**Kick-off: benchtop dual-station glue dispenser**

Small assembly shops still glue housings and sensors by hand, or on single-station robots that stand idle while the operator reloads. We want a benchtop robot that dispenses on one station while the operator loads the other. Plan for 300 a year, at a factory cost of no more than US$2,000.

**Work**
- The needle must cover 500 mm across, 300 mm front to back and 100 mm in height, relative to the work. Speed is 500 mm/s horizontally and 300 mm/s vertically.
- Each station carries 10 kg of fixture and parts, and has a usable glue area of at least 150 x 120 mm.
- Glue points lie 30 to 100 mm above the station's surface. Nothing on the work is higher than 100 mm.
- The head must carry 5 kg, because some customers will fit heavier dispensing tools.
- A bead must repeat within ±0.1 mm.

**What it connects to**
- 30 ml syringe barrels, 25 mm outside diameter, with Luer lock tips
- shop air at 0.4 to 0.6 MPa in 6 mm tube
- 220 V mains, drawing no more than 250 W

**Place and handling**
- It stands on an ordinary bench, within 1,050 mm wide, 650 mm deep and 700 mm high, leads included.
- Two people lift it into place, so it may weigh 75 kg at most.
- It runs two shifts indoors. Glue will drip, and drips must not reach the guides.

**Safety and service**
- When the emergency stop is pressed or the power fails, the head must stay up and the syringe must lose its pressure.
- A technician must reach the electronics without disturbing the alignment of the axes.

Processes and suppliers are open. Please come back with a layout, the load cases and a verdict on each point above.

---

**Two stations, one needle**

The operator's hands are at one station while the needle works at the other, so the stations must move independently. I give each its own table running front to back, and put the needle on a fixed bridge that moves it across and up and down. That makes four axes: Y1, Y2, X and Z.

A travelling gantry over two fixed stations loses. It would carry the beam, the X drive, the Z unit and the 5 kg tool, some 17 kg, past the operator's hands, and would need a matched drive on each side. A table with its 10 kg load is only about 11 kg. A cantilever arm would save one column, but the same beam held at one end sags sixteen times as far as one held at both (FL³/3EI against FL³/48EI).

The tables are 192 x 136 mm, centred 170 mm either side of the middle. The needle reaches 250 mm each way, so it covers a table from its inner edge at 74 mm out to 250 mm: 176 mm of its width, and all of its depth. The rest of the 300 mm stroke brings the table forward, until its rear edge is 113 mm in front of the needle.

**Driving four axes**

At 500 mm/s a ball screw of 5 mm lead would turn at 6,000 rpm, far too fast for a stepper. Long-lead screws with servos would work, but four of them do not fit a US$2,000 machine. I use toothed belts: a 20-tooth pulley of 3 mm pitch moves an axis 60 mm a turn, so 500 mm/s is 500 rpm. A full step of 1.8° is 0.3 mm, so the drivers must microstep; 6,400 steps a turn give 0.009 mm.

I size the drives for 5 m/s² on X and Y, which reaches full speed in 0.1 s, and 3 m/s² on Z. Thrust is torque over the pulley's 9.55 mm pitch radius.

- **Y:** 11.1 kg x 5 = 56 N. The motor gives 1.1 N m running, or 115 N.
- **X:** it carries the Z unit, head and tool, about 10.3 kg, so 52 N. The motor gives 0.75 N m, or 79 N. The margin has to cover friction and the drag chain.
- **Z:** 6.4 kg needs 63 N to hold and 19 N more to accelerate. The motor gives 1.3 N m, or 136 N.

Z would fall without current, so its motor has a power-off brake of 2 N m, worth 209 N at the belt.

The belts are 15 mm wide with steel cords, set to 70 N a run. The pulley sits straight on the motor shaft, with the belt's middle 14 mm from the motor's face. The shaft sees 140 x 14 = 1,960 N mm, or 39 MPa on 8 mm. That saves an outboard bearing, provided that the motor's own bearings are rated for 140 N there; many of this size are not. At the other end the idler's pin slides in a slot, drawn by a screw that is reached from outside. A foot under the bed's floor keeps the pin upright.

Each axis runs on two 12 mm miniature rails 54 mm apart, with four long blocks. The worst table load is 100 N at the side edge, 96 mm from the middle: the near rail takes 100 x (96 + 27)/54 = 228 N and the far one is lifted by 128 N. With the load at a corner, 68 mm along the rails, the nearest block takes about 190 N, still small for its size.

**Keeping glue off the rails**

Bellows would eat stroke and collect glue. Instead a fixed cover lies over each axis, and the saddle passes underneath it. The saddle's cheeks rise outside the cover and carry the table or head, so a drip lands on the cover or the table and should run off outside the rails. All four axes share one saddle, belt anchor, sensor flag and idler, which means 1,200 of each a year. That serves the cost aim more than trimming each axis would.

**Bridge and base**

Two people must lift the machine, which rules out a steel frame. The beam is a 96 x 81 mm aluminium section, 742 mm long, with about 2,050 mm² of metal: 4.1 kg, against 12 kg in steel. It is a closed box because the head hangs in front and twists it. The X load of 101 N at mid-span bends it about 0.003 mm over the 682 mm between the columns.

The columns are 30 x 90 mm extrusions, bolted and dowelled outside the base. Even if their top joints gave no stiffness, the 52 N of X acceleration would move the bridge only 0.017 mm.

Long constant sections suit extrusion: side members, columns, beam, beds and covers. At 300 machines a year the dies are cheap beside milling from solid, and milling is left to the seats, windows, some holes and the column ends. Saddles, tables and head pieces are milled from 6061. Panels are laser-cut sheet, bent where needed, with no tooling of their own.

The base has three 63.5 x 25 mm cross members between the side members, faced on top for the Y beds. With both loaded tables over one cross member, it sinks about 0.07 mm under each. The tables also tilt slightly, by less than 0.5 mm a metre, but both errors repeat with the same load.

The deck is three panels that slide under the edges of the Y beds and draw out to the rear. The electronics lie beneath on a tray, so service leaves the axes alone.

**Glue, stop and leads**

Air passes a filter on the back of a box on the left column, the regulator and 3/2 valve inside it, then a throttle on top of Z, and pushes a piston in the barrel. An ejector gives suck-back. At 0.6 MPa the 22.5 mm bore makes 239 N, which stays between the barrel's flange and the adapter hooked under it. A slit ring bored 25.2 mm grips the barrel, and its holder slides on two dowels so that the needle's height can be set.

The stop button has two channels. One cuts the current to valve and brake, which vents the syringe and locks Z, and disables the drives 0.1 s later, once the board has slowed Z; the other drops a relay that cuts their supply. The Y leads stay in the base. The X motor's lead climbs inside the right column, and the Z leads climb inside the left one and continue through a drag chain on the beam.

Assembly runs upward: base frame and tray, Y units, columns, beam, Z unit and head, pressure box, then electronics, console, rear panel and deck.

**Against the memo**

The model does not yet have one change called for below: the supply that carries the board and Z drive through a power cut.

- **Travel 500, 300 and 100 mm:** met, with 4 mm more at each end before the buffers.
- **Speeds and payloads:** thrust suffices by calculation; to be tested loaded.
- **Glue area:** met, 176 x 136 mm. The outer 16 mm of each table is out of reach.
- **Glue height:** met. The needle runs from 23 to 123 mm above the table. With its tip at 30 mm, the holder plate clears a 100 mm workpiece by only 3 mm, and the barrel needs 13 mm beside any tall wall.
- **±0.1 mm:** to be tested. There are no encoders, so a lost step goes unnoticed until the next homing.
- **Size:** met, about 930 x 575 x 634 mm with its own leads. The width counts the drag chain, which loops some 90 mm past the beam when the head is at the far right. The depth leaves 75 mm behind for the air tube and mains plug.
- **Mass:** estimated at 66 kg at most; to be weighed.
- **250 W:** to be tested. The 24 V side can draw 9 A, or 216 W, so the supply must be at least 87% efficient.
- **Head stays up, syringe vents:** missed in a power cut, otherwise to be tested. The brake needs about 30 ms, in which, after a power cut, a free head could fall 4 mm from rest, or 13 mm if it was descending at 300 mm/s, plus its braking distance. After a stop, the drives are disabled only after 0.1 s, and should hold a head at rest until the brake has set. At full descent the head has 0.29 J, and a motor whose steps end at once can take up only 0.08 J (twice its 2 N m over 50 rotor teeth) before it slips. So after a stop the board slows Z at 6 m/s², which takes 0.05 s and 7.5 mm, and 63 + 38 = 101 N of the motor's 136 N. The brake sets while Z still moves at 120 mm/s; should the motor slip then, the brake's 209 N hold the head's 63 N. Before release, a power cut must start the same stop, with the board and the Z drive fed until the brake has set. Still to be worked out are the size of the store that feeds them, its path to the Z drive alone, and the signal that tells the board of the cut. One belt links brake and head, and nothing holds the head if it breaks. Before release, the belt's breaking load must be checked against the brake's 209 N, with the reserve that its maker asks for a hanging load, and a time set for renewing it.
- **Drips:** to be tested. X and Z stay above the needle's tip. On a Y cover that ended flush with its bed, glue that clings to the edge could creep in, so the Y covers have drip edges that stand out 5 mm past the beds, 3 mm short of the saddle's cheeks. The X unit's upper slot faces up, so dust can fall in, and only the blocks' wipers stop it.
- **Service:** met, but the panels need almost half a metre free behind the machine.
- **Syringe, air and mains:** met with standard bought fittings: a Luer lock barrel of 25 mm in the 25.2 mm ring, a 6 mm push-in air inlet, a regulator for up to 0.7 MPa, and a C14 inlet to a 220 V supply.
- **Two shifts a day:** to be tested; belts, guide blocks and motor bearings are what wears. Before release, the motors' maker must confirm that their bearings last under the belt's 140 N; otherwise other motors or outboard bearings are needed.
- **Cost:** not costed; parts and labour have still to be priced against the US$2,000. Belts, open-loop steppers and shared axis pieces serve it.

design.py (build123d, millimetres) builds the pieces and their assembly, and ends with product, the parts list, where each made piece names the folder of its shop programs. Part 1 of 3:

FILE: design.py
"""Benchtop dual-station glue dispenser: a fixed bridge with X and Z over two Y tables, all on toothed belts."""

import math
from typing import NamedTuple

from build123d import *


# ---------------------------------------------------------------- screws and sheet
PITCH = {3: 0.5, 4: 0.7, 5: 0.8, 6: 1.0, 8: 1.25}
CORE = {3: 2.5, 4: 3.3, 5: 4.2, 6: 5.0, 8: 6.8}
CLEAR = {3: 3.4, 4: 4.5, 5: 5.5, 6: 6.6, 8: 9.0}
SINK = {3: 6.0, 4: 8.0, 6: 11.0}  # counterbores for ISO 4762 heads
RUN_OUT = 2  # core hole under a blind thread
CLINCH_D = 4.2  # holes for M3 clinch nuts and standoffs
PILOT_PLAY, SLIP_PLAY, LEAD_IN = 0.1, 0.05, 0.5
LOCATOR_D, LOCATOR_SEAT, LOCATOR_IN, LOCATOR_OUT = 5, 4.98, 8, 4  # ISO 2338 dowels: pressed into one piece, H7 in the next
LOCATOR_SLIP = 5.03  # where two dowels enter one piece together
MILL_POSITION, JIG_POSITION = 0.02, 0.04  # position zones of such a pair's holes
SHEET_PLAY = 0.5  # beside a coated sheet
BOX_T, PANEL_T, DECK_T, TRAY_T, FLAG_T = 1.9, 1.52, 1.9, 3.42, 0.91  # gauges; each bends at its own thickness

# ---------------------------------------------------------------- base
BASE_X, BASE_FRONT, BASE_REAR = 341, -250, 210
BASE_Z, DECK_Z = 20, 128  # the base stands on rubber feet
SIDE_W, SIDE_WALL, SIDE_R, LEDGE_T = 26, 4, 4, 8
SIDE_IN = BASE_X - SIDE_W
UPPER_LEDGE_X, LOWER_LEDGE_X = 290, 273
SLOT_Z = (38, 110)
SLOT_X = BASE_X - SIDE_W / 2
SLOT_MOUTH, SLOT_LIP, SLOT_W, SLOT_DEEP, TOP_SLOT_DEEP = 6.4, 2.5, 12, 9.5, 8  # for slot nuts up to M6
SIDE_STRIP_Y = (-232, 90)
CROSS_W, CROSS_H, CROSS_L = 63.5, 25, 629  # faced on top for the Y beds
CROSS_Y = (-186, -43, 100)
CROSS_Z = DECK_Z - DECK_T - CROSS_H
CROSS_SCREW_X, CROSS_SCREW_Y, CROSS_SINK = 302, 20, 8
TAIL_WAY_W, TAIL_WAY_DEEP = 28, 4  # room for the idler foot
TRAY_Z = BASE_Z + TRAY_T
TRAY_SCREW_X, TRAY_SCREW_Y = 300, (-170, -70, 30, 130)
TRAY_LIP, TRAY_LIP_X = 24, 265
FOOT_X, FOOT_Y = 285, (-215, 175)
REAR_SCREW_X, REAR_SCREW_Z = 302, (TRAY_Z + LEDGE_T / 2, CROSS_Z - LEDGE_T / 2)  # the rear and its fittings
LIP_SCREWS = [(x, 38) for x in (-210, -70, 70, 210)]
DECK_LIP, DECK_REAR, DECK_SCREW_X, WING_SCREW_X, DECK_SCREW_Z = 17, BASE_REAR + PANEL_T + DECK_T, 80, 30, 117
FAN_AT, FAN_HOLES, INLET_AT, INLET_HOLES, GLAND_AT = (-235, 78), 25, (245, 72), 18, (-294, 52)

# ---------------------------------------------------------------- console
NOSE_Y, NOSE_Z, APRON_Y, SLOPE, NOSE_LIP = -310, 51, -300, 37, 26
CHEEK_REAR, CHEEK_SCREW_Y = -235, -242
CONSOLE_X = BASE_X + SHEET_PLAY / 2  # its coated cheeks slide over the side members
BUTTON_X = (-118, 97, 135, 173, 211, 296)
ESTOP_X, KEYPAD_X, SOCKET_X, ROCKER_X, APRON_Z = 251, -242, -267, (204, 260), 35
BUTTON_D, ESTOP_D, PANEL_PLAY = 19, 22, 0.5  # cut-outs have room for the powder coat
KEYPAD, KEYPAD_BODY = (112, 42), (106, 34)
ROCKER, ROCKER_BODY = (31, 25), (27.5, 21.5)
SOCKET_HOLES = 12.5  # DE-9
SCREW_LOCK_H, SCREW_LOCK_D, SCREW_LOCK_PITCH, SCREW_LOCK_DEEP = 4.8, 2.85, 0.635, 4  # D-sub screw lock, 4-40 UNC

# ---------------------------------------------------------------- on the tray; screws and plugs lie between the cross members and beside the Y beds
DRIVER_X, DRIVER_Y, DRIVER_HOLES = 61, (0, 138), 56
DRIVERS = {"Z": (-DRIVER_X, DRIVER_Y[0]), "Y1": (-DRIVER_X, DRIVER_Y[1]), "Y2": (DRIVER_X, DRIVER_Y[1]), "X": (DRIVER_X, DRIVER_Y[0])}
PLUG_FACE, PLUG_Z = 47, (12, 26)  # a driver's plugs face the rear
SUPPLY_AT, SUPPLY_HOLES, SUPPLY_Z = (200, -100), (25, 75), TRAY_Z + TRAY_T
SUPPLY_PLATE, SUPPLY_TAB, SUPPLY_TAB_AT, SUPPLY_HEAD_D = (142, 170), (40, 70), (-70, -15), 11
SUPPLY_EARS = [(x, y) for x in (-83, 64) for y in (-40, 10)]
STRIP_AT, STRIP_HOLES, STRIP_PITCH, STRIP_WAYS = [(65, -98), (-81, -98)], 33, 10, 4  # before the relay, behind it
STRIP_H, FUSE_Y, TERMINAL_Y = 14, -7, 10
RELAY_AT, RELAY_HOLES = (-8, -98), 26
TRAY_EARTHS = [(245, 142), *((224 + 13 * k, 40) for k in range(4))]  # a stud for the mains earth, and one for each bonding lead
REAR_EARTH_AT, CONSOLE_EARTH_AT, FRAME_EARTH_AT = (245, 102), (278, -292), (281, 20)
WASHERS_T = 1.6
BOARD_AT, BOARD, BOARD_T, STANDOFF_H = (0, CROSS_Y[0]), (190, 110), 1.6, 12
BOARD_HOLES = [(x, y) for x in (-89, 0, 89) for y in (-40, 40)]
BOARD_PLUGS = {
    **{f"{name} step": (-83 + 19 * k, 49) for k, name in enumerate(DRIVERS)},
    **{f"{name} home": (-5 + 11 * k, 49) for k, name in enumerate(("Z", "X", "Y1", "Y2"))},
    "brake": (38, 49), "valve": (49, 49), "relay": (60, 49), "power": (78, 49), "pendant": (-80, -49), "keypad": (-60, -49), "stop": (72, -49),
    **{f"button {k + 1}": (-25 + 16 * k, -49) for k in range(len(BUTTON_X))},
}

# ---------------------------------------------------------------- linear unit: x along it, y across, z up from its bed
UNIT_W, UNIT_H, WALL_T, WALL_H, END_T = 92, 33, 3, 18, 6
FLOOR_H, SEAT_H, CHANNEL_Y, SHOULDER_H, BENCH_Y, BENCH_H = 4, 6, 17, 7.5, 35, 8.5  # all that the covers hide
SOLE_Y, REBATE_H, BED_GROOVE_Z = (33, 43), 0.4, 6  # a Y bed stands on two soles; the deck slides under its edges
RAIL_Y, RAIL_W, RAIL_H, RAIL_PITCH, RAIL_SINK = 27, 12, 8, 25, 4.5  # MGN12
BLOCK_L, BLOCK_W, BLOCK_H, BLOCK_HOLES = 45.4, 27, 13, 10  # MGN12H
OVERRUN, BUFFER_T, BUFFER_W, BUFFER_Z = 4, 9, 12, 23.5
STOP_L, STOP_W, STOP_H, STOP_Y, STOP_SCREWS, STOP_SEAT = 24, 12.7, 22.225, -27.5, 6, 11
SADDLE_L, SADDLE_W, SADDLE_TOP, CHEEK_W = 92, 132, 35, 12
SADDLE_Z = SEAT_H + BLOCK_H
WING_TOP, RIDGE_Y, RIDGE_TOP = 24, 32, 29
RELIEF_Y, RELIEF_TOP, BRIDGE_X, NOTCH_R = 13.2, 23, 22, 5
BLOCK_X = (SADDLE_L - BLOCK_L) / 2
BLOCK_SEAT, ANCHOR_SEAT = SADDLE_Z + 2, RIDGE_TOP - 3.2
CHEEK_Y = (SADDLE_W - CHEEK_W) / 2
MOUNT, MOUNT_SEAT, HEAD_SINK, CHEEK_DOWEL_X, BED_DOWEL = 38, 4.3, 4.4, -10, 15
BED_DOWEL_SLOT = 1  # a Y bed's dowels stand in two cross members, so the rear one meets a slot
COVER_T, COVER_LIP, COVER_RIB_Y, DRIP_OUT, DRIP_LIP = 2, 25, 35, 5, 28
END_SCREW_Y, END_SCREW_Z = 40, (5, 28.5)
MOTOR_W, MOTOR_HOLES, PILOT_D, SHAFT_D, SHAFT_L, SHAFT_FLAT, FLANGE_T = 56.4, 47.14 / 2, 38.1, 8, 30, 3.5, 5  # NEMA 23
MOTOR_PAST, SENSOR_IN, SENSOR_SCREW, SENSOR_FOOT, BRAKE_L = 18, 17, (6, 4), 2.6, 32
TEETH, BELT_PITCH, BELT_W, BELT_Z = 20, 3, 15, 6.5  # HTD 3M
LEAD = TEETH * BELT_PITCH
PITCH_R = LEAD / math.tau
TIP_R, ROOT_R, BACK_R = 8, 9.17, 10.37  # the belt round a wheel: tooth tips, tooth roots, back
WHEEL_Z, WHEEL_H, WHEEL_D, WHEEL_RIM = 5, 18, 22, 1
HUB_D, HUB_H, FLAT_L, FLAT_ANGLES = 18, 7, 15, (0, 90)
BEARING_BORE, INNER_RING_D = 5, 7.6  # 695
TRACK_Z, FOOT_SEAT_Z, TAKE_UP, TRACK_PLAY = 3, 0.5, 6, 0.1  # the idler slides on the bed's floor, which is milled on both sides there
SLEEVE_D, SLEEVE_BORE, NECK_D, NECK_SLOT, COLLAR_D, COLLAR_T, TRACK_W = 7, 5.1, 8, 8.2, 14, 1.5, 15
FOOT_W, FOOT_TAIL, FOOT_T = 16, 44, 4.76
FOOT_L, FOOT_MID = FOOT_TAIL + FOOT_W / 2, (FOOT_TAIL - FOOT_W / 2) / 2
FOOT_SEAT, FOOT_SEAT_R = (FOOT_L + TAKE_UP + 1, 22), 7
NECK_Z = FOOT_SEAT_Z - TRACK_PLAY
FOOT_Z = NECK_Z - FOOT_T
PIN_END, PIN_HEAD_D, PIN_HEAD_H, JACK_Z = -13.5, 11, 7, 27
ANCHOR_L, ANCHOR_Y, ANCHOR_Z = 40, (-RELIEF_Y + SLIP_PLAY, 6), (4.6, RELIEF_TOP - FLAG_T)
ANCHOR_SCREWS, ANCHOR_DOWEL = [(-11, 1.2), (11, 1.2)], [(0, 0)]
BELT_SLIT, SLIT_Y, COMB_D, COMB_Y, COMB_TEETH = 1.3, -(ROOT_R + BACK_R) / 2, 2, -8.85, 13
BELT_MID = BELT_Z + BELT_W / 2
BLADE_X, BLADE_Z, FLAG_PLAY = (23, 33), 10, 0.2

# ---------------------------------------------------------------- bridge
COLUMN_W, COLUMN_D, COLUMN_Y, COLUMN_WALL = 30, 90, 167, 4
COLUMN_X = BASE_X + COLUMN_W / 2
PORT_PITCH, COLUMN_WEB, COLUMN_SINK, GROOVE_Y = 32, 14, 8.5, 28
DOWEL_D, DOWEL_SEAT, DOWEL_SLIP, DOWEL_L, DOWEL_Z = 6, 5.98, 6.03, 16, (56, 88)  # pressed into the columns, a slip fit in the sides
WAY_Y, WAY_Z, WAY_D, LOOM_X = COLUMN_Y + PORT_PITCH / 2, 72, 17, 272  # cable way from the base into each column
BEAM_X, BEAM_H, BEAM_Z, BEAM_FRONT, BEAM_REAR = BASE_X + COLUMN_W, 96, 444, 116, COLUMN_Y + COLUMN_D / 2
BEAM_UNDER, BEAM_TOP = BEAM_Z - BEAM_H / 2, BEAM_Z + BEAM_H / 2
BEAM_BED = BEAM_FRONT + UNIT_H
BEAM_BACK, BEAM_FLANGE, BEAM_WALL = BEAM_BED - BEAM_REAR, 8, 5
BEAM_BOLT_Y, KEY_HOLE_D = (COLUMN_Y, COLUMN_Y + PORT_PITCH), 14
BEAM_DOWEL = (-9, 36)  # outward and rearward from a column's middle
CAP_T, CAP_SCREWS = 3.04, [(y, z) for y in (-43.5, 43.5) for z in (3, -29, -39, -58.5)]
POST_X, POST_Y = 365, 25
HATCH_X, WINDOW, WINDOW_R, HATCH, HATCH_HOLES = 315, (72, 62), 7, (96, 78), (42, 33)
OUTLET_X, OUTLET_D = -322, 25
RISER_X, RISER_D = COLUMN_X - 2, 16  # cable way from each column into the beam

# ---------------------------------------------------------------- tables and head
TABLE_X, TABLE, TABLE_T, GRID, TABLE_DOWEL_X = 170, (192, 136), 8, 20, 70
DECK_W, WING_W = 2 * (TABLE_X - SOLE_Y[1] - SHEET_PLAY), CROSS_L / 2 - TABLE_X - SOLE_Y[1] - SHEET_PLAY
WING_X = (CROSS_L - WING_W) / 2
DECK_SCREWS = [(s * x, DECK_SCREW_Z) for s in (-1, 1) for x in (DECK_SCREW_X, WING_X - WING_SCREW_X, WING_X + WING_SCREW_X)]
Y_BED, Z_BED = (-209, 246), (-112, 152)
LEG_W, LEG_H, LEG_SEAT, LEG_WALL = 16, 35, 33, 5
PLATE_H, PLATE_T, PLATE_PITCH, PLATE_ROWS = 166, 8, 30, 6
CHEEK_HOLES = (MOUNT, MOUNT - 2 * PLATE_PITCH, -MOUNT)
HOLDER_W, HOLDER_T, HOLDER_Y = 74, 10, (-125, 21)  # heights on the head count from the middle of its saddle
HOLDER_SLOT_X, HOLDER_SLOT_Y, HOLDER_SLOT_L = 29, -1, 28
HOLDER_DOWELS, HOLDER_GROOVE = [(0, -25), (0, -65)], (-84, 14)
TOOL_HOLES_Y = [29 - 25 * k for k in range(6)]
CLAMP_Y, CLAMP_H, CLAMP_D, CLAMP_ARM, CLAMP_REACH, CLAMP_SCREWS = -105, 34, 30, 24, 40, 9
EAR_X, EAR_W, THUMB_X, SLIT, CLAMP_R, CLAMP_BORE = 30, 16, 24, 4, 6, 25.2
BARREL_D, BARREL_BORE, BARREL_TOP, BARREL_END, LUER_END, NEEDLE_TIP = 25, 22.5, 26, -62, -74, -93  # from the clamp's middle
BARREL_SEAT = BARREL_TOP - 2.5
LOCK_D, LOCK_THREAD, LOCK_PITCH, LOCK_Z, LUG_Z = 10.5, 7.8, 2.5, (LUER_END + 2.1, LUER_END + 9), (LUER_END + 2.1, LUER_END + 8.1)  # ISO 80369-7 Luer lock
THROTTLE_Z, THROTTLE_SCREWS = 13, [(-8, 20), (8, 6)]

# ---------------------------------------------------------------- drag chain
LINK_P, LINK_H, LINK_W, LINK_TURN, LINKS, LYING = 27, 20, 34, 45, 33, 15  # LYING links never lift off the beam
CHAIN_Y, CHAIN_START, CHAIN_END = 168, (-262, BEAM_TOP + LINK_H / 2 + 0.3), (82, 624)
LINK_ROOM = 15
END_SCREWS = [(21, -12.5), (21, 12.5)]
SHELF_Z, SHELF_L, SHELF_W = CHAIN_END[1] - LINK_H / 2 - 3, 40, 38
BRACKET_SCREWS, BRACKET_LEG = [(88, 587), (104, 587)], 17

# ---------------------------------------------------------------- pressure box
BOX_W, BOX_Y, BOX_Z, SPACER_L, SPACER_D = 86, (98, 212), (253, 493), 13, 12  # its depth and inside
BOX_RIGHT = -BEAM_X - SPACER_L
BOX_X = BOX_RIGHT - BOX_W / 2
BOX_SCREWS = [(COLUMN_Y + s * PORT_PITCH, z) for s in (-1, 1) for z in (275, 365)]
TIMER_Z, BOX_ROCKER_Z, GAUGE_Z, REGULATOR_Z = 457, 399, 347, 293
TIMER_BODY, GAUGE_D, REGULATOR_D = (44.8, 44.8), 40, 28
LID_SCREW_X, LID_SCREW_Y, LID_LIP, LID_TAB = BOX_RIGHT - BOX_W + 11, (123, 183), 18, (24, 40)
VALVE_AT, EJECTOR_AT, FILTER_AT, AIR_HOLES = (-440, 392), (-440, 312), (-411, 305), 12
FILTER_EARS, FILTER_EAR_T, FILTER_BRANCH = 17, 2, 11  # the filter hangs behind the box
AIR_WAY, LEAD_WAY, GROMMET_D = (190, 448), (-408, 162), 14


class Unit(NamedTuple):
    """A linear axis: its frame at the middle of its rails, and where its parts lie along it."""
    name: str
    plane: Plane
    travel: float
    at: float  # the saddle
    idler: float
    home: int  # the end that has the sensor
    blocks: tuple  # the ends whose buffer stands on a stop block; any other lies on the end plate
    motor_l: float
    on: str
    moves: str

    @property
    def rail(self):
        return self.travel + 2 * OVERRUN + SADDLE_L

    @property
    def motor(self):
        return self.rail / 2 + MOTOR_PAST

    @property
    def sensor(self):
        return self.home * (self.rail / 2 - SENSOR_IN)

    @property
    def bed(self):
        return self.plane.location

    @property
    def saddle(self):
        return self.bed * Pos(self.at, 0) * Rot(Z=90 - 90 * self.home)

    @property
    def rail_holes(self):
        return [(x, y) for y in (-RAIL_Y, RAIL_Y) for x in row(RAIL_PITCH, round(self.rail / RAIL_PITCH))]

    @property
    def stops(self):
        return [(s * ((self.rail + STOP_L) / 2 + BUFFER_T), STOP_Y) for s in self.blocks]

    @property
    def stop_holes(self):
        return [p for at in self.stops for p in pair(STOP_SCREWS, 0, at)]

    @property
    def sensor_holes(self):
        return [(self.sensor + self.home * SENSOR_SCREW[0], s * SENSOR_SCREW[1]) for s in (-1, 1)]

    @property
    def motor_holes(self):
        return corners(MOTOR_HOLES, MOTOR_HOLES, (self.motor, 0))


HEAD_X, Z_MID = -3, 442
Y1 = Unit("Y1", Plane((-TABLE_X, CROSS_Y[1], DECK_Z), (0, 1, 0), (0, 0, 1)), 300, -103, -193, 1, (1,), 76, "frame", "left table")
Y2 = Unit("Y2", Plane((TABLE_X, CROSS_Y[1], DECK_Z), (0, 1, 0), (0, 0, 1)), 300, -97, -193, 1, (1,), 76, "frame", "right table")
X = Unit("X", Plane((0, BEAM_BED, BEAM_Z), (1, 0, 0), (0, -1, 0)), 500, HEAD_X, -339, -1, (-1, 1), 56, "frame", "carriage")
Z = Unit("Z", Plane((HEAD_X, BEAM_BED - SADDLE_TOP - LEG_SEAT, Z_MID), (0, 0, 1), (0, -1, 0)), 100, 49, -92, 1, (1,), 76, "carriage", "head")
UNITS = (Y1, Y2, X, Z)
Y_MOUNTS = [(y - CROSS_Y[1], s * MOUNT) for y in CROSS_Y for s in (-1, 1)]
Y_DOWELS = [(y - CROSS_Y[1] + BED_DOWEL, -MOUNT) for y in CROSS_Y[::2]]
Z_MOUNTS = [(BEAM_Z - Z_MID + a * CHEEK_Y, s * MOUNT) for a in (-1, 1) for s in (-1, 1)]
PANEL = Plane((0, NOSE_Y + SLOPE / 2, DECK_Z - SLOPE / 2), (1, 0, 0), (0, -1, 1))


# ================================================================ features
def row(pitch, count):
    return [(k - (count - 1) / 2) * pitch for k in range(count)]


def corners(x, y, about=(0, 0)):
    return [(about[0] + a * x, about[1] + b * y) for a in (-1, 1) for b in (-1, 1)]


def pair(x, y, about=(0, 0)):
    return [(about[0] + s * x, about[1] + s * y) for s in (-1, 1)]


def both(half):
    """A whole outline from its right half."""
    return [*half, *((-a, b) for a, b in reversed(half))]


def on(side, level, points):
    """Places on the face that looks toward side ("+x" ... "-z") at that level; points give the other two coordinates."""
    k = "xyz".index(side[1])
    normal = [(i == k) * (1 if side[0] == "+" else -1) for i in range(3)]
    return [Plane((*p[:k], level, *p[k:]), (0, 1, 0) if k == 0 else (1, 0, 0), normal).location for p in points]


def block(x, y, z, mode=Mode.ADD):
    """A box between pairs of limits; a single number is a width about zero."""
    spans = [sorted(v) if isinstance(v, tuple) else (-v / 2, v / 2) for v in (x, y, z)]
    with Locations(tuple(low for low, _ in spans)):
        Box(*(high - low for low, high in spans), align=Align.MIN, mode=mode)


def rod(d, z0, z1, places=((0, 0),), mode=Mode.ADD):
    with Locations(*places), Locations((0, 0, (z0 + z1) / 2)):
        Cylinder(d / 2, abs(z1 - z0), mode=mode)


def drill(places, d, depth):
    rod(d, -depth, 0, places, Mode.SUBTRACT)


def tap(places, d, depth):
    """A blind thread with its core hole."""
    drill(places, d, depth)
    drill(places, CORE[d], depth + RUN_OUT)


def counterbore(places, d, depth, sink):
    drill(places, CLEAR[d], depth)
    drill(places, SINK[d], sink)


def dowel_seat(places):
    drill(places, LOCATOR_SEAT, LOCATOR_IN + 1)


def vee(face, at):
    """A line 1 deep along a profile's face, as points of its outline."""
    return [(face, at - 1), (face - 1, at), (face, at + 1)]


def slab(size, radius, z0, z1, places=((0, 0),), mode=Mode.ADD):
    """A plate or window with round corners."""
    with BuildSketch(Plane.XY.offset(z0), mode=Mode.PRIVATE) as outline:
        RectangleRounded(*size, radius)
    solid = extrude(outline.sketch, z1 - z0, mode=Mode.PRIVATE)
    with Locations(*places):
        add(solid, mode=mode)


def slot(length, width, depth, places, angle=0):
    with BuildSketch(mode=Mode.PRIVATE) as outline:
        SlotCenterToCenter(length, width, rotation=angle)
    solid = extrude(outline.sketch, -depth, mode=Mode.PRIVATE)
    with Locations(*places):
        add(solid, mode=Mode.SUBTRACT)


def hexagon(flats, z0, z1, mode=Mode.ADD):
    with BuildSketch(Plane.XY.offset(z0), mode=Mode.PRIVATE) as outline:
        RegularPolygon(flats / 2, 6, major_radius=False)
    extrude(outline.sketch, z1 - z0, mode=mode)


def turned(profile):
    """A solid about z from (radius, z) points."""
    with BuildSketch(Plane.XZ, mode=Mode.PRIVATE) as outline:
        Polygon(*profile, align=None)
    revolve(outline.sketch, Axis.Z)


def drawn(face, axis, start, end, mode=Mode.ADD):
    """A section, given in the other two coordinates, extruded along an axis."""
    plane = {"x": Plane.YZ.offset(start), "y": Plane.XZ.offset(-start), "z": Plane.XY.offset(start)}[axis]
    extrude(plane * face, end - start, dir=tuple(float(axis == a) for a in "xyz"), mode=mode)


def section(outline, voids=()):
    with BuildSketch(mode=Mode.PRIVATE) as face:
        Polygon(*outline, align=None)
        for void in voids:
            Polygon(*void, align=None, mode=Mode.SUBTRACT)
    return face.sketch


def folded(outside, t):
    """The section of a sheet whose outside turns left through these points."""
    points = [Vector(*p) for p in outside]
    left = [Vector(0, 0, 1).cross(b - a).normalized() for a, b in zip(points, points[1:])]
    inside = [p + (a + b) * (t / (1 + a.dot(b))) for p, a, b in zip(points, [left[0], *left], [*left, left[-1]])]
    with BuildSketch(mode=Mode.PRIVATE) as face:
        Polygon(*points, *reversed(inside), align=None)
        for bends, radius in ((points[1:-1], 2 * t), (inside[1:-1], t)):
            fillet([v for v in face.vertices() if any((Vector(v) - p).length < 1e-3 for p in bends)], radius)
    return face.sketch


def cut_out(size, places, t):
    slab([v + PANEL_PLAY for v in size], 0.5, -t, 0, places, Mode.SUBTRACT)


# ================================================================ base
def side_section():
    """The right side member across y: a T-slot on top, two outside, two ledges inside."""
    tee = lambda deep: both([(-SLOT_MOUTH / 2, 0), (-SLOT_MOUTH / 2, SLOT_LIP), (-SLOT_W / 2, SLOT_LIP), (-SLOT_W / 2, deep)])
    ledge = lambda x, z: [(SIDE_IN, z + LEDGE_T), (x, z + LEDGE_T), (x, z), (SIDE_IN, z)]
    outline = [(SIDE_IN, BASE_Z), (BASE_X, BASE_Z), *((BASE_X - deep, z + a) for z in SLOT_Z for a, deep in tee(SLOT_DEEP)), (BASE_X, DECK_Z),
               *((SLOT_X - a, DECK_Z - deep) for a, deep in tee(TOP_SLOT_DEEP)), (SIDE_IN, DECK_Z),
               *ledge(UPPER_LEDGE_X, CROSS_Z - LEDGE_T), *ledge(LOWER_LEDGE_X, TRAY_Z)]
    x0, x1, x2 = SIDE_IN + SIDE_WALL, BASE_X - SLOT_DEEP - SIDE_WALL, BASE_X - SIDE_WALL
    z0, z1, z2, z3 = BASE_Z + SIDE_WALL, SLOT_Z[0] + SLOT_W / 2 + SIDE_WALL, SLOT_Z[1] - SLOT_W / 2 - SIDE_WALL, DECK_Z - TOP_SLOT_DEEP - SIDE_WALL
    return outline, [[(x0, z0), (x1, z0), (x1, z1), (x2, z1), (x2, z2), (x1, z2), (x1, z3), (x0, z3)]]


def make_right_side():
    with BuildPart() as side:
        drawn(section(*side_section()), "y", BASE_FRONT, BASE_REAR)
        fillet(side.edges().filter_by(Axis.Y).group_by(Axis.Z)[-1].sort_by(Axis.X)[-1], SIDE_R)
        drill(on("+z", CROSS_Z, [(CROSS_SCREW_X, y) for y in CROSS_Y]), LOCATOR_SEAT, LEDGE_T)
        drill(on("+z", CROSS_Z, [p for y in CROSS_Y for p in pair(0, CROSS_SCREW_Y, (CROSS_SCREW_X, y))]), 6, LEDGE_T)
        drill(on("-z", TRAY_Z, [(TRAY_SCREW_X, y) for y in TRAY_SCREW_Y]), 4, LEDGE_T)
        drill(on("-z", TRAY_Z, [(FOOT_X, y) for y in FOOT_Y]), 8, LEDGE_T)
        drill(on("+z", TRAY_Z + LEDGE_T, [FRAME_EARTH_AT]), 4, LEDGE_T)
        tap(on("+y", BASE_REAR, [(REAR_SCREW_X, z) for z in REAR_SCREW_Z]), 4, 10)
        drill(on("+x", BASE_X, [(COLUMN_Y, z) for z in DOWEL_Z]), DOWEL_SLIP, SIDE_WALL)
        drill(on("+x", BASE_X, [(WAY_Y, WAY_Z)]), WAY_D, SIDE_W)
    return side.part


def make_left_side():
    right = make_right_side()
    with BuildPart() as side:
        mirror(right, Plane.YZ)
    return side.part


def make_cross_member():
    with BuildPart() as bar:
        block(CROSS_L, CROSS_W, (0, CROSS_H))
        counterbore(on("+z", CROSS_H, corners(CROSS_SCREW_X, CROSS_SCREW_Y)), 6, CROSS_H, CROSS_SINK)
        tap(on("+z", CROSS_H, [p for s in (-1, 1) for p in pair(MOUNT, 0, (s * TABLE_X, 0))]), 4, 12)
        tap(on("-z", 0, pair(LOOM_X, 0)), 4, 8)
        drill(on("+z", CROSS_H, pair(CROSS_SCREW_X, 0)), LOCATOR_D, CROSS_H)
        dowel_seat(on("+z", CROSS_H, pair(TABLE_X, 0, (MOUNT, BED_DOWEL))))
        with Locations(*pair(TABLE_X, 0)):
            block(TAIL_WAY_W, CROSS_W, (CROSS_H - TAIL_WAY_DEEP, CROSS_H), Mode.SUBTRACT)
    return bar.part


def deck_panel(width, screw_x):
    """It lies on the cross members under the Y beds' edges, and draws out to the rear; its lip and screws bond it to the rear panel."""
    drawn(folded([(DECK_REAR, -DECK_LIP), (DECK_REAR, 0), (BASE_FRONT + SHEET_PLAY, 0)], DECK_T), "x", -width / 2, width / 2)
    drill(on("+y", DECK_REAR, pair(screw_x, 0, (0, DECK_SCREW_Z - DECK_Z))), CLEAR[3], DECK_T)


def make_deck():
    with BuildPart() as deck:
        deck_panel(DECK_W, DECK_SCREW_X)
    return deck.part


def make_deck_wing():
    with BuildPart() as wing:
        deck_panel(WING_W, WING_SCREW_X)
    return wing.part


def tray_threads():
    """For drivers, terminal strips and relay."""
    feet = [*((DRIVER_HOLES, at) for at in DRIVERS.values()), *((STRIP_HOLES, at) for at in STRIP_AT), (RELAY_HOLES, RELAY_AT)]
    return [p for x, at in feet for p in pair(x, 0, at)]


def supply_ears():
    return [(SUPPLY_AT[0] + x, SUPPLY_AT[1] + y) for x, y in SUPPLY_EARS]


def board_posts():
    return [(BOARD_AT[0] + x, BOARD_AT[1] + y) for x, y in BOARD_HOLES]


def earth_places():
    """Where the earth lugs lie: five on the tray, then rear panel, console and frame."""
    return [*on("+z", TRAY_Z, TRAY_EARTHS), on("-y", BASE_REAR, [REAR_EARTH_AT])[0] * Rot(Z=90), *on("+z", NOSE_Z + PANEL_T, [CONSOLE_EARTH_AT]),
            *on("+z", TRAY_Z + LEDGE_T, [FRAME_EARTH_AT])]


def make_tray():
    front = APRON_Y + PANEL_T + 0.5
    with BuildPart() as tray:
        drawn(folded([(front, BASE_Z), (BASE_REAR, BASE_Z), (BASE_REAR, BASE_Z + TRAY_LIP)], TRAY_T), "x", -TRAY_LIP_X, TRAY_LIP_X)
        block(CROSS_L, (front, BASE_REAR - 3 * TRAY_T), (BASE_Z, TRAY_Z))
        block(2 * BASE_X - 1, (front, BASE_FRONT - 0.5), (BASE_Z, TRAY_Z))
        drill(on("+z", TRAY_Z, [(s * TRAY_SCREW_X, y) for s in (-1, 1) for y in TRAY_SCREW_Y]), CLEAR[4], TRAY_T)
        drill(on("+z", TRAY_Z, corners(*SUPPLY_HOLES, SUPPLY_AT)), SUPPLY_HEAD_D, TRAY_T)
        drill(on("+z", TRAY_Z, [(s * FOOT_X, y) for s in (-1, 1) for y in FOOT_Y]), CLEAR[8], TRAY_T)
        drill(on("+z", TRAY_Z, tray_threads() + supply_ears()) + on("+y", BASE_REAR, LIP_SCREWS), 3, TRAY_T)
        drill(on("+z", TRAY_Z, TRAY_EARTHS), 4, TRAY_T)
        drill(on("+z", TRAY_Z, board_posts()), CLINCH_D, TRAY_T)
        slot(26, 4, TRAY_T, on("+z", TRAY_Z, [(x, -245) for x in row(10, 25)]), 90)  # air inlet
    return tray.part


def make_supply_plate():
    """The power supply is screwed to it from below, and comes off the tray with it from above."""
    with BuildPart() as plate:
        slab(SUPPLY_PLATE, 4, 0, TRAY_T)
        slab(SUPPLY_TAB, 4, 0, TRAY_T, [SUPPLY_TAB_AT])
        drill(on("+z", TRAY_T, corners(*SUPPLY_HOLES) + SUPPLY_EARS), CLEAR[4], TRAY_T)
    return plate.part


def make_rear_panel():
    face = BASE_REAR + PANEL_T
    with BuildPart() as panel:
        slab((2 * (BASE_X - SHEET_PLAY), DECK_Z - BASE_Z), SIDE_R, -PANEL_T, 0, on("+y", face, [(0, (BASE_Z + DECK_Z) / 2)]))  # it goes in between the columns
        for width, middles in ((DECK_W, [0]), (WING_W, [-WING_X, WING_X])):  # the deck passes over it
            slab((width + 2 * SHEET_PLAY, 8), 1, -PANEL_T, 0, on("+y", face, [(x, DECK_Z) for x in middles]), Mode.SUBTRACT)
        drill(on("+y", face, DECK_SCREWS), CLINCH_D, PANEL_T)
        screws = [(s * REAR_SCREW_X, z) for s in (-1, 1) for z in REAR_SCREW_Z] + corners(FAN_HOLES, FAN_HOLES, FAN_AT)
        drill(on("+y", face, screws), CLEAR[4], PANEL_T)
        for x in row(6.5, 8):  # fan grille
            slot(round(2 * math.sqrt(26 ** 2 - x ** 2)), 4, PANEL_T, on("+y", face, [(FAN_AT[0] + x, FAN_AT[1])]), 90)
        cut_out((27, 31), on("+y", face, [INLET_AT]), PANEL_T)  # IEC 60320 C14 with fuse
        drill(on("+y", face, pair(INLET_HOLES, 0, INLET_AT) + LIP_SCREWS), CLEAR[3], PANEL_T)
        drill(on("+y", face, [REAR_EARTH_AT]), 4, PANEL_T)
        drill(on("+y", face, [GLAND_AT]), 16 + PANEL_PLAY, PANEL_T)
    return panel.part


def console_outline():
    return [(NOSE_Y + SLOPE, DECK_Z), (NOSE_Y, DECK_Z - SLOPE), (NOSE_Y, NOSE_Z)]


def on_panel(*xs):
    return [PANEL.location * Pos(x, 0) for x in xs]


def make_console():
    with BuildPart() as console:
        drawn(folded([(BASE_FRONT, DECK_Z), *console_outline(), (NOSE_Y + NOSE_LIP, NOSE_Z)], PANEL_T), "x", -CONSOLE_X, CONSOLE_X)
        drill(on_panel(*BUTTON_X), BUTTON_D + PANEL_PLAY, PANEL_T)
        drill(on_panel(ESTOP_X), ESTOP_D + PANEL_PLAY, PANEL_T)  # IEC 60947-5-1, D22
        cut_out(KEYPAD_BODY, on_panel(KEYPAD_X), PANEL_T)
        drill(on("-z", NOSE_Z, [CONSOLE_EARTH_AT]), 4, PANEL_T)
        slab((2 * SOLE_Y[1] + 2, 6), 1, -PANEL_T, 0, on("+z", DECK_Z, pair(TABLE_X, 0, (0, BASE_FRONT))), Mode.SUBTRACT)  # round the Y beds' soles
    return console.part


def make_apron():
    with BuildPart() as apron:
        block(2 * CONSOLE_X, (APRON_Y, APRON_Y + PANEL_T), (BASE_Z, NOSE_Z))
        cut_out(ROCKER_BODY, on("-y", APRON_Y, [(x, APRON_Z) for x in ROCKER_X]), PANEL_T)
        cut_out((19, 11), on("-y", APRON_Y, [(SOCKET_X, APRON_Z)]), PANEL_T)  # it admits the shell of a DE-9 plug
        slot(2 * SOCKET_HOLES, CLEAR[3], PANEL_T, on("-y", APRON_Y, [(SOCKET_X, APRON_Z)]))
    return apron.part


def make_console_cheek():
    with BuildPart() as cheek:
        with BuildSketch(Plane.YZ) as outline:
            Polygon((CHEEK_REAR, DECK_Z), *console_outline(), (APRON_Y, NOSE_Z), (APRON_Y, BASE_Z), (CHEEK_REAR, BASE_Z), align=None)
            fillet([v for v in outline.vertices() if (round(v.X), round(v.Y)) in console_outline()], 2 * PANEL_T)
            with Locations(*((CHEEK_SCREW_Y, z) for z in SLOT_Z)):
                Circle(CLEAR[4] / 2, mode=Mode.SUBTRACT)
        extrude(amount=PANEL_T)
    return cheek.part


# ================================================================ bridge
def column_section():
    """Two cable ways; each broad face has two grooves."""
    x, y = COLUMN_W / 2, COLUMN_D / 2
    half = [(x - 1, -y), (x, 1 - y), *vee(x, -GROOVE_Y), *vee(x, GROOVE_Y), (x, y - 1), (x - 1, y)]
    a, b = x - COLUMN_WALL, (PORT_PITCH - COLUMN_WEB) / 2
    return both(half), [both([(a, c - b), (a, c + b)]) for c in row(PORT_PITCH, 2)]


def column(side):
    outer, inner = ("+x", "-x")[::side]
    face = side * COLUMN_W / 2
    drawn(section(*column_section()), "z", BASE_Z, BEAM_UNDER)
    counterbore(on(outer, face, [(y, z) for y in (-PORT_PITCH, PORT_PITCH) for z in SLOT_Z]), 6, COLUMN_W, COLUMN_SINK)
    drill(on(inner, -face, [(0, z) for z in DOWEL_Z]), DOWEL_SEAT, DOWEL_L - SIDE_WALL + 1)
    drill(on(inner, -face, [(WAY_Y - COLUMN_Y, WAY_Z)]), WAY_D, COLUMN_WALL)
    tap(on("+z", BEAM_UNDER, [(0, y - COLUMN_Y) for y in BEAM_BOLT_Y]), 8, 20)
    dowel_seat(on("+z", BEAM_UNDER, [(side * BEAM_DOWEL[0], BEAM_DOWEL[1])]))


def make_right_column():
    with BuildPart() as post:
        column(1)
    return post.part


def make_left_column():
    with BuildPart() as post:
        column(-1)
        tap(on("-x", -COLUMN_W / 2, [(y - COLUMN_Y, z) for y, z in BOX_SCREWS]), 4, 13)
    return post.part


def bed_face(width, stock=0):
    """The right half of a bed's working side: wall, bench for the screws, rail seat, shoulder, belt channel."""
    edge, shoulder = width / 2, RAIL_Y - RAIL_W / 2 + stock
    return [(edge, WALL_H), (edge - WALL_T, WALL_H), (edge - WALL_T, BENCH_H), (BENCH_Y, BENCH_H), (BENCH_Y, SEAT_H + stock),
            (shoulder, SEAT_H + stock), (shoulder, SHOULDER_H), (CHANNEL_Y, SHOULDER_H), (CHANNEL_Y, FLOOR_H)]


def y_bed_section(stock=0):
    edge, (inner, outer), under = UNIT_W / 2, SOLE_Y, -DECK_T - stock
    return both([(inner, 0), (inner, under), (outer, under), (outer, REBATE_H), (edge, REBATE_H), *vee(edge, BED_GROOVE_Z), *bed_face(UNIT_W, stock)]), []


def z_bed_section(stock=0):
    edge = UNIT_W / 2
    void = [(edge - LEG_W + LEG_WALL, LEG_WALL - LEG_H), (edge - LEG_WALL, LEG_WALL - LEG_H), (edge - LEG_WALL, 0), (edge - LEG_W + LEG_WALL, 0)]
    leg = [(edge - LEG_W, 0), (edge - LEG_W, -LEG_H), (edge, -LEG_H)]
    return both([*leg, *vee(edge, BED_GROOVE_Z), *bed_face(UNIT_W, stock)]), [void, [(-y, z) for y, z in reversed(void)]]


def beam_section(stock=0):
    inside = BEAM_H / 2 - BEAM_FLANGE
    return both([(BEAM_H / 2, BEAM_BACK), *bed_face(BEAM_H, stock)]), [both([(inside, BEAM_BACK + BEAM_WALL), (inside, 0)])]


def bed_holes(unit):
    drill(on("+z", SEAT_H, unit.rail_holes + unit.sensor_holes), 3, SEAT_H)
    drill(on("+z", SEAT_H, unit.motor_holes + unit.stop_holes), 4, SEAT_H)
    drill(on("+z", BENCH_H, [(unit.motor, 0)]), PILOT_D + PILOT_PLAY, BENCH_H)
    drill(on("+z", FLOOR_H, [(unit.sensor, 0)]), 5.5, FLOOR_H)
    slot(TAKE_UP, NECK_SLOT, FLOOR_H, on("+z", FLOOR_H, [(unit.idler, 0)]))
    slot(TAKE_UP, TRACK_W, FLOOR_H - TRACK_Z, on("+z", FLOOR_H, [(unit.idler, 0)]))
    slab(FOOT_SEAT, FOOT_SEAT_R, 0, FOOT_SEAT_Z, [(unit.idler + FOOT_MID, 0)], Mode.SUBTRACT)


def end_threads(ends, z):
    for side, level in zip(("-x", "+x"), ends):
        tap(on(side, level, pair(END_SCREW_Y, 0, (0, z))), 3, 8)


def make_y_bed():
    with BuildPart() as bed:
        drawn(section(*y_bed_section()), "x", *Y_BED)
        bed_holes(Y1)
        counterbore(on("+z", BENCH_H, Y_MOUNTS), 4, BENCH_H + DECK_T, BENCH_H - MOUNT_SEAT)
        drill(on("+z", BENCH_H, Y_DOWELS[:1]), LOCATOR_D, BENCH_H + DECK_T)
        slot(BED_DOWEL_SLOT, LOCATOR_D + SLIP_PLAY, BENCH_H + DECK_T, on("+z", BENCH_H, Y_DOWELS[1:]))
        end_threads(Y_BED, END_SCREW_Z[0])
    return bed.part


def saddle_seat():
    """The step in the Z bed's legs that fits over the X saddle; the bed hangs square on its upper shoulder."""
    top = BEAM_Z - Z_MID + SADDLE_W / 2
    return top - SADDLE_W - PILOT_PLAY, top


def make_z_bed():
    with BuildPart() as bed:
        drawn(section(*z_bed_section()), "x", *Z_BED)
        block(saddle_seat(), UNIT_W, (-LEG_H, -LEG_SEAT), Mode.SUBTRACT)
        bed_holes(Z)
        counterbore(on("+z", BENCH_H, Z_MOUNTS), 4, BENCH_H + LEG_H, BENCH_H - MOUNT_SEAT)
        end_threads(Z_BED, END_SCREW_Z[0])
        drill(on("-y", -UNIT_W / 2, [(z - Z_MID, Z.plane.origin.Y - y) for y, z in BRACKET_SCREWS]), 4, LEG_WALL)
    return bed.part


def beam_dowels():
    return pair(COLUMN_X + BEAM_DOWEL[0], 0, (0, COLUMN_Y + BEAM_DOWEL[1]))


def make_beam():
    bolts = [(s * COLUMN_X, BEAM_BED - y) for s in (-1, 1) for y in BEAM_BOLT_Y]
    with BuildPart() as beam:
        drawn(section(*beam_section()), "x", -BEAM_X, BEAM_X)
        bed_holes(X)
        drill(on("+z", SEAT_H, corners(POST_X, POST_Y)), 4, SEAT_H)
        tap(on("-x", -BEAM_X, CAP_SCREWS) + on("+x", BEAM_X, CAP_SCREWS), 4, 6.5)
        slab(WINDOW, WINDOW_R, -BEAM_WALL, 0, on("-z", BEAM_BACK, pair(HATCH_X, 0)), Mode.SUBTRACT)
        drill(on("-z", BEAM_BACK, [p for at in pair(HATCH_X, 0) for p in corners(*HATCH_HOLES, at)]), 3, BEAM_WALL)
        drill(on("-y", -BEAM_H / 2, bolts), CLEAR[8], BEAM_FLANGE)
        drill(on("-y", -BEAM_H / 2, [(x, BEAM_BED - y) for x, y in beam_dowels()]), LOCATOR_D, BEAM_FLANGE)
        drill(on("-y", -BEAM_H / 2, pair(RISER_X, 0, (0, BEAM_BED - WAY_Y))), RISER_D, BEAM_FLANGE)
        drill(on("+y", BEAM_H / 2, bolts), KEY_HOLE_D, BEAM_FLANGE)
        drill(on("+y", BEAM_H / 2, [(OUTLET_X, BEAM_BED - CHAIN_Y)]), OUTLET_D, BEAM_FLANGE)
        drill(on("+y", BEAM_H / 2, [(CHAIN_START[0] - a, BEAM_BED - CHAIN_Y - b) for a, b in END_SCREWS]), 3, BEAM_FLANGE)
    return beam.part


def beam_cap():
    slab((BEAM_H, BEAM_REAR - BEAM_FRONT), 1.5, 0, CAP_T, on("+x", 0, [(0, (UNIT_H + BEAM_BACK) / 2)]))
    drill(on("+x", CAP_T, CAP_SCREWS), CLEAR[4], CAP_T)


def make_right_cap():
    with BuildPart() as cap:
        beam_cap()
    return cap.part


def make_left_cap():
    with BuildPart() as cap:
        beam_cap()
        drill(on("+x", CAP_T, [(0, JACK_Z)]), CLEAR[3], CAP_T)
        drill(on("+x", CAP_T, [(AIR_WAY[1] - BEAM_Z, BEAM_BED - AIR_WAY[0])]), GROMMET_D, CAP_T)
    return cap.part


def make_hatch():
    with BuildPart() as hatch:
        slab(HATCH, 4, 0, PANEL_T)
        drill(on("+z", PANEL_T, corners(*HATCH_HOLES)), CLEAR[3], PANEL_T)
        slot(40, 4, PANEL_T, on("+z", PANEL_T, [(x, 0) for x in row(9, 6)]), 90)
    return hatch.part


def cover_section(width, out=0):
    """With a drip edge it stands out past the bed, and a drop hangs there clear of the bed and of the saddle below."""
    edge, rim, under = width / 2, width / 2 + out, UNIT_H - COVER_T
    drip = [(edge, under), (rim - COVER_T, under), (rim - COVER_T, DRIP_LIP), (rim, DRIP_LIP)] if out else []
    return both([(COVER_RIB_Y, under), (COVER_RIB_Y, COVER_LIP), (edge, COVER_LIP), *drip, (rim, UNIT_H - 0.5), (rim - 0.5, UNIT_H)]), []


def make_x_cover():
    with BuildPart() as cover:
        drawn(section(*cover_section(BEAM_H)), "x", -BEAM_X, BEAM_X)
        drill(on("+z", UNIT_H, corners(POST_X, POST_Y)), CLEAR[4], COVER_T)
    return cover.part


def make_y_cover():
    with BuildPart() as cover:
        drawn(section(*cover_section(UNIT_W, DRIP_OUT)), "x", *Y_BED)
        end_threads(Y_BED, END_SCREW_Z[1])
    return cover.part


def make_z_cover():
    with BuildPart() as cover:
        drawn(section(*cover_section(UNIT_W)), "x", *Z_BED)
        end_threads(Z_BED, END_SCREW_Z[1])
    return cover.part


def end_plate(low):
    slab((UNIT_W, UNIT_H - low), 1, 0, END_T, [(0, (UNIT_H + low) / 2)])
    drill(on("+z", END_T, [(0, JACK_Z), *(p for z in END_SCREW_Z for p in pair(END_SCREW_Y, 0, (0, z)))]), CLEAR[3], END_T)


def make_y_end_plate():
    with BuildPart() as plate:
        end_plate(REBATE_H)
    return plate.part


def make_z_end_plate():
    with BuildPart() as plate:
        end_plate(-LEG_H)
        drill(on("+z", END_T, THROTTLE_SCREWS), 3, END_T)
    return plate.part


# ================================================================ what every axis has
def block_screws():
    return [p for at in corners(BLOCK_X, RAIL_Y) for p in corners(BLOCK_HOLES, BLOCK_HOLES, at)]


def saddle_outline():
    with BuildSketch(mode=Mode.PRIVATE) as outline:
        Rectangle(SADDLE_L, SADDLE_W)
        with Locations(*pair(SADDLE_L / 2, 0)):
            RectangleRounded(SADDLE_L - 2 * BRIDGE_X, 2 * RELIEF_Y, NOTCH_R, mode=Mode.SUBTRACT)  # room for the wheels
    return outline.sketch


def make_saddle():
    """It passes under the cover, and its cheeks rise on both sides of it."""
    cheek = SADDLE_W / 2 - CHEEK_W
    half = [(RELIEF_Y, RELIEF_TOP), (RELIEF_Y, SADDLE_Z), (SADDLE_W / 2, SADDLE_Z), (SADDLE_W / 2, SADDLE_TOP), (cheek, SADDLE_TOP),
            (cheek, WING_TOP), (RIDGE_Y, WING_TOP), (RIDGE_Y, RIDGE_TOP)]
    with BuildPart() as saddle:
        drawn(section(both(half)), "x", -SADDLE_L / 2, SADDLE_L / 2)
        drawn(saddle_outline(), "z", SADDLE_Z, SADDLE_TOP, Mode.INTERSECT)
        counterbore(on("+z", RIDGE_TOP, block_screws()), 3, RIDGE_TOP - SADDLE_Z, RIDGE_TOP - BLOCK_SEAT)
        counterbore(on("+z", RIDGE_TOP, ANCHOR_SCREWS), 3, RIDGE_TOP - RELIEF_TOP, RIDGE_TOP - ANCHOR_SEAT)
        drill(on("+z", SADDLE_TOP, [(x, s * CHEEK_Y) for x in CHEEK_HOLES for s in (-1, 1)]), 4, SADDLE_TOP - SADDLE_Z)
        dowel_seat(on("+z", SADDLE_TOP, pair(0, CHEEK_Y, (CHEEK_DOWEL_X, 0))))
        drill(on("+z", RIDGE_TOP, ANCHOR_DOWEL), LOCATOR_D, RIDGE_TOP - RELIEF_TOP)
    return saddle.part


def make_stop_block():
    """It backs a buffer: a loaded table at full speed strikes with 1.4 J, some 1300 N."""
    with BuildPart() as stop:
        block(STOP_L, STOP_W, (0, STOP_H))
        counterbore(on("+z", STOP_H, pair(STOP_SCREWS, 0)), 4, STOP_H, STOP_H - STOP_SEAT)
    return stop.part


def comb_holes():
    return [(x, COMB_Y) for x in row(BELT_PITCH, COMB_TEETH)]


def make_belt_anchor():
    """Both ends of the belt are pushed edgewise into its toothed slit, six teeth each; the saddle backs its outer wall."""
    with BuildPart() as anchor:
        block(ANCHOR_L, ANCHOR_Y, ANCHOR_Z)
        drill(on("+z", ANCHOR_Z[1], comb_holes()), COMB_D, ANCHOR_Z[1] - BELT_Z)
        block(ANCHOR_L, (SLIT_Y - BELT_SLIT / 2, SLIT_Y + BELT_SLIT / 2), (BELT_Z, ANCHOR_Z[1]), Mode.SUBTRACT)
        tap(on("+z", ANCHOR_Z[1], ANCHOR_SCREWS), 3, 8)
        dowel_seat(on("+z", ANCHOR_Z[1], ANCHOR_DOWEL))
    return anchor.part


def make_flag():
    """It closes the anchor over the belt; its blade breaks the home sensor's beam."""
    with BuildPart() as flag:
        drawn(folded([(ANCHOR_Y[1], RELIEF_TOP), (-FLAG_T / 2, RELIEF_TOP), (-FLAG_T / 2, BLADE_Z)], FLAG_T), "x", *BLADE_X)
        block(ANCHOR_L, (0.5 - RELIEF_Y, ANCHOR_Y[1]), (ANCHOR_Z[1], RELIEF_TOP))
        block((0, BLADE_X[0]), (2, ANCHOR_Y[1]), (ANCHOR_Z[1], RELIEF_TOP))
        drill(on("+z", RELIEF_TOP, ANCHOR_SCREWS), CLEAR[3], FLAG_T)
        drill(on("+z", RELIEF_TOP, ANCHOR_DOWEL), LOCATOR_D + FLAG_PLAY, FLAG_T)
    return flag.part


def pin_profile():
    r, head, top = BEARING_BORE / 2, PIN_HEAD_D / 2, JACK_Z + PIN_HEAD_H / 2
    shoulder = WHEEL_Z + WHEEL_H
    return [(r - 0.6, PIN_END), (r, PIN_END + 0.6), (r, shoulder), (SLEEVE_D / 2, shoulder), (SLEEVE_D / 2, top - PIN_HEAD_H), (head, top - PIN_HEAD_H), (head, top)]


def make_idler_pin():
    """Its M5 nut clamps bearings, sleeve and foot into one slider. The jack screw draws its head, and holds the belt at 70 N a run."""
    with BuildPart() as pin:
        turned([(0, PIN_END), *pin_profile(), (0, JACK_Z + PIN_HEAD_H / 2)])
        drill(on("+x", PIN_HEAD_D / 2, [(0, JACK_Z)]), 3, PIN_HEAD_D)
    return pin.part


def make_idler_foot():
    """Its tail bears on a milled seat under the bed's floor, and keeps the pin upright against belt and jack screw."""
    with BuildPart() as foot:
        slab((FOOT_L, FOOT_W), 3, 0, FOOT_T, [(FOOT_MID, 0)])
        drill(on("+z", FOOT_T, [(0, 0)]), CLEAR[5], FOOT_T)
    return foot.part

def make_idler_sleeve():
    """Its collar rides on the track; its neck is longer than the floor is thick, so the nut never clamps the bed."""
    with BuildPart() as sleeve:
        rod(NECK_D, NECK_Z, TRACK_Z)
        rod(COLLAR_D, TRACK_Z, TRACK_Z + COLLAR_T)
        rod(SLEEVE_D, TRACK_Z, WHEEL_Z)
        Hole(SLEEVE_BORE / 2)
    return sleeve.part


# ================================================================ tables and head
def table_grid():
    return [(x, y) for x in row(GRID, 9) for y in row(GRID, 7) if math.dist((abs(x), abs(y)), (CHEEK_Y, MOUNT)) > GRID / 2]


def make_table():
    with BuildPart() as table:
        slab(TABLE, 2, 0, TABLE_T)
        counterbore(on("+z", TABLE_T, corners(CHEEK_Y, MOUNT)), 4, TABLE_T, HEAD_SINK)
        drill(on("+z", TABLE_T, table_grid()), 4, TABLE_T)  # M4 grid for fixtures
        drill(on("+z", TABLE_T, pair(TABLE_DOWEL_X, GRID / 2)), LOCATOR_D, TABLE_T)  # H7, for a fixture's ISO 2338 pins
        drill(on("+z", TABLE_T, pair(CHEEK_Y, 0, (0, CHEEK_DOWEL_X))), LOCATOR_SLIP, TABLE_T)
    return table.part


def make_head_plate():
    with BuildPart() as plate:
        slab((SADDLE_W, PLATE_H), 2, 0, PLATE_T, [(0, (SADDLE_L - PLATE_H) / 2)])
        counterbore(on("+z", PLATE_T, [(s * CHEEK_Y, MOUNT - k * PLATE_PITCH) for s in (-1, 1) for k in range(PLATE_ROWS)]), 4, PLATE_T, HEAD_SINK)
        drill(on("+z", PLATE_T, [(s * HOLDER_SLOT_X, y) for s in (-1, 1) for y in TOOL_HOLES_Y]), 4, PLATE_T)
        drill(on("+z", PLATE_T, HOLDER_DOWELS), LOCATOR_SEAT, PLATE_T)
        drill(on("-z", 0, pair(CHEEK_Y, 0, (0, CHEEK_DOWEL_X))), LOCATOR_SLIP, LOCATOR_OUT + LEAD_IN)
    return plate.part


def make_holder_plate():
    """A groove in its back runs on two dowels, which keep it upright while its height is set."""
    slots = on("+z", HOLDER_T, pair(HOLDER_SLOT_X, 0, (0, HOLDER_SLOT_Y)))
    with BuildPart() as plate:
        slab((HOLDER_W, HOLDER_Y[1] - HOLDER_Y[0]), 3, 0, HOLDER_T, [(0, sum(HOLDER_Y) / 2)])
        slot(HOLDER_SLOT_L, CLEAR[4], HOLDER_T, slots, 90)
        slot(HOLDER_SLOT_L, SINK[4], HEAD_SINK, slots, 90)
        slot(HOLDER_GROOVE[1] - HOLDER_GROOVE[0], LOCATOR_D + SLIP_PLAY, LOCATOR_OUT + LEAD_IN, on("-z", 0, [(0, sum(HOLDER_GROOVE) / 2)]), 90)
        counterbore(on("-z", 0, pair(0, CLAMP_SCREWS, (0, CLAMP_Y))), 4, HOLDER_T, HEAD_SINK)
    return plate.part


def clamp_outline():
    with BuildSketch(mode=Mode.PRIVATE) as outline:
        Rectangle(CLAMP_ARM, CLAMP_REACH, align=(Align.CENTER, Align.MIN))
        Rectangle(EAR_X, EAR_W, align=(Align.MAX, Align.CENTER))
        fillet(outline.vertices().sort_by_distance((-CLAMP_ARM / 2, EAR_W / 2, 0))[0], CLAMP_R)
        with Locations(Rot(Z=180)):
            Circle(CLAMP_D / 2)
        fillet([v for v in outline.vertices() if abs(math.hypot(v.X, v.Y) - CLAMP_D / 2) < 1e-3 and abs(v.Y) > 1], CLAMP_R)
    return outline.sketch


def make_syringe_clamp():
    """A slit ring on an arm; the barrel's flange seats on its neck, clear of the adapter's hooks. The thumb screw draws the ring onto the barrel."""
    with BuildPart() as clamp:
        drawn(clamp_outline(), "z", -CLAMP_H / 2, CLAMP_H / 2)
        rod(CLAMP_D, CLAMP_H / 2, BARREL_SEAT, [Rot(Z=180)])
        Hole(CLAMP_BORE / 2)
        chamfer(clamp.faces().sort_by(Axis.Z)[-1].inner_wires()[0].edges(), LEAD_IN)
        block((-EAR_X, 0), SLIT, (-CLAMP_H / 2, BARREL_SEAT), Mode.SUBTRACT)
        drill(on("-y", -EAR_W / 2, [(-THUMB_X, 0)]), CLEAR[4], EAR_W / 2)
        drill(on("-y", -EAR_W / 2, [(-THUMB_X, 0)]), 4, EAR_W + 1)
        tap(on("+y", CLAMP_REACH, pair(0, CLAMP_SCREWS)), 4, 9)
    return clamp.part


def make_chain_bracket():
    """An angle from the Z unit's side back to the chain, where its top widens into a shelf."""
    x, front, rear, under = UNIT_W / 2, Z.plane.origin.Y, CHAIN_Y + SHELF_W / 2, SHELF_Z - TRAY_T
    with BuildPart() as bracket:
        drawn(folded([(x + BRACKET_LEG, SHELF_Z), (x, SHELF_Z), (x, SHELF_Z - BRACKET_LEG)], TRAY_T), "y", front, rear)
        block((x + BRACKET_LEG, x + SHELF_L), (rear - SHELF_W, rear), (under, SHELF_Z))
        fillet(bracket.edges().filter_by(Axis.Z).group_by(Axis.X)[-1], 4)
        block((x, x + TRAY_T), (front, front + LEG_H), (BRACKET_SCREWS[0][1] - 8, SHELF_Z - BRACKET_LEG))
        drill(on("-x", x, BRACKET_SCREWS), CLEAR[4], TRAY_T)
        drill(on("+z", SHELF_Z, [(CHAIN_END[0] - a, CHAIN_Y + b) for a, b in END_SCREWS]), 3, TRAY_T)
    return bracket.part


# ================================================================ pressure box
def air_screws():
    return [p for at in (VALVE_AT, EJECTOR_AT) for p in pair(0, AIR_HOLES, at)]
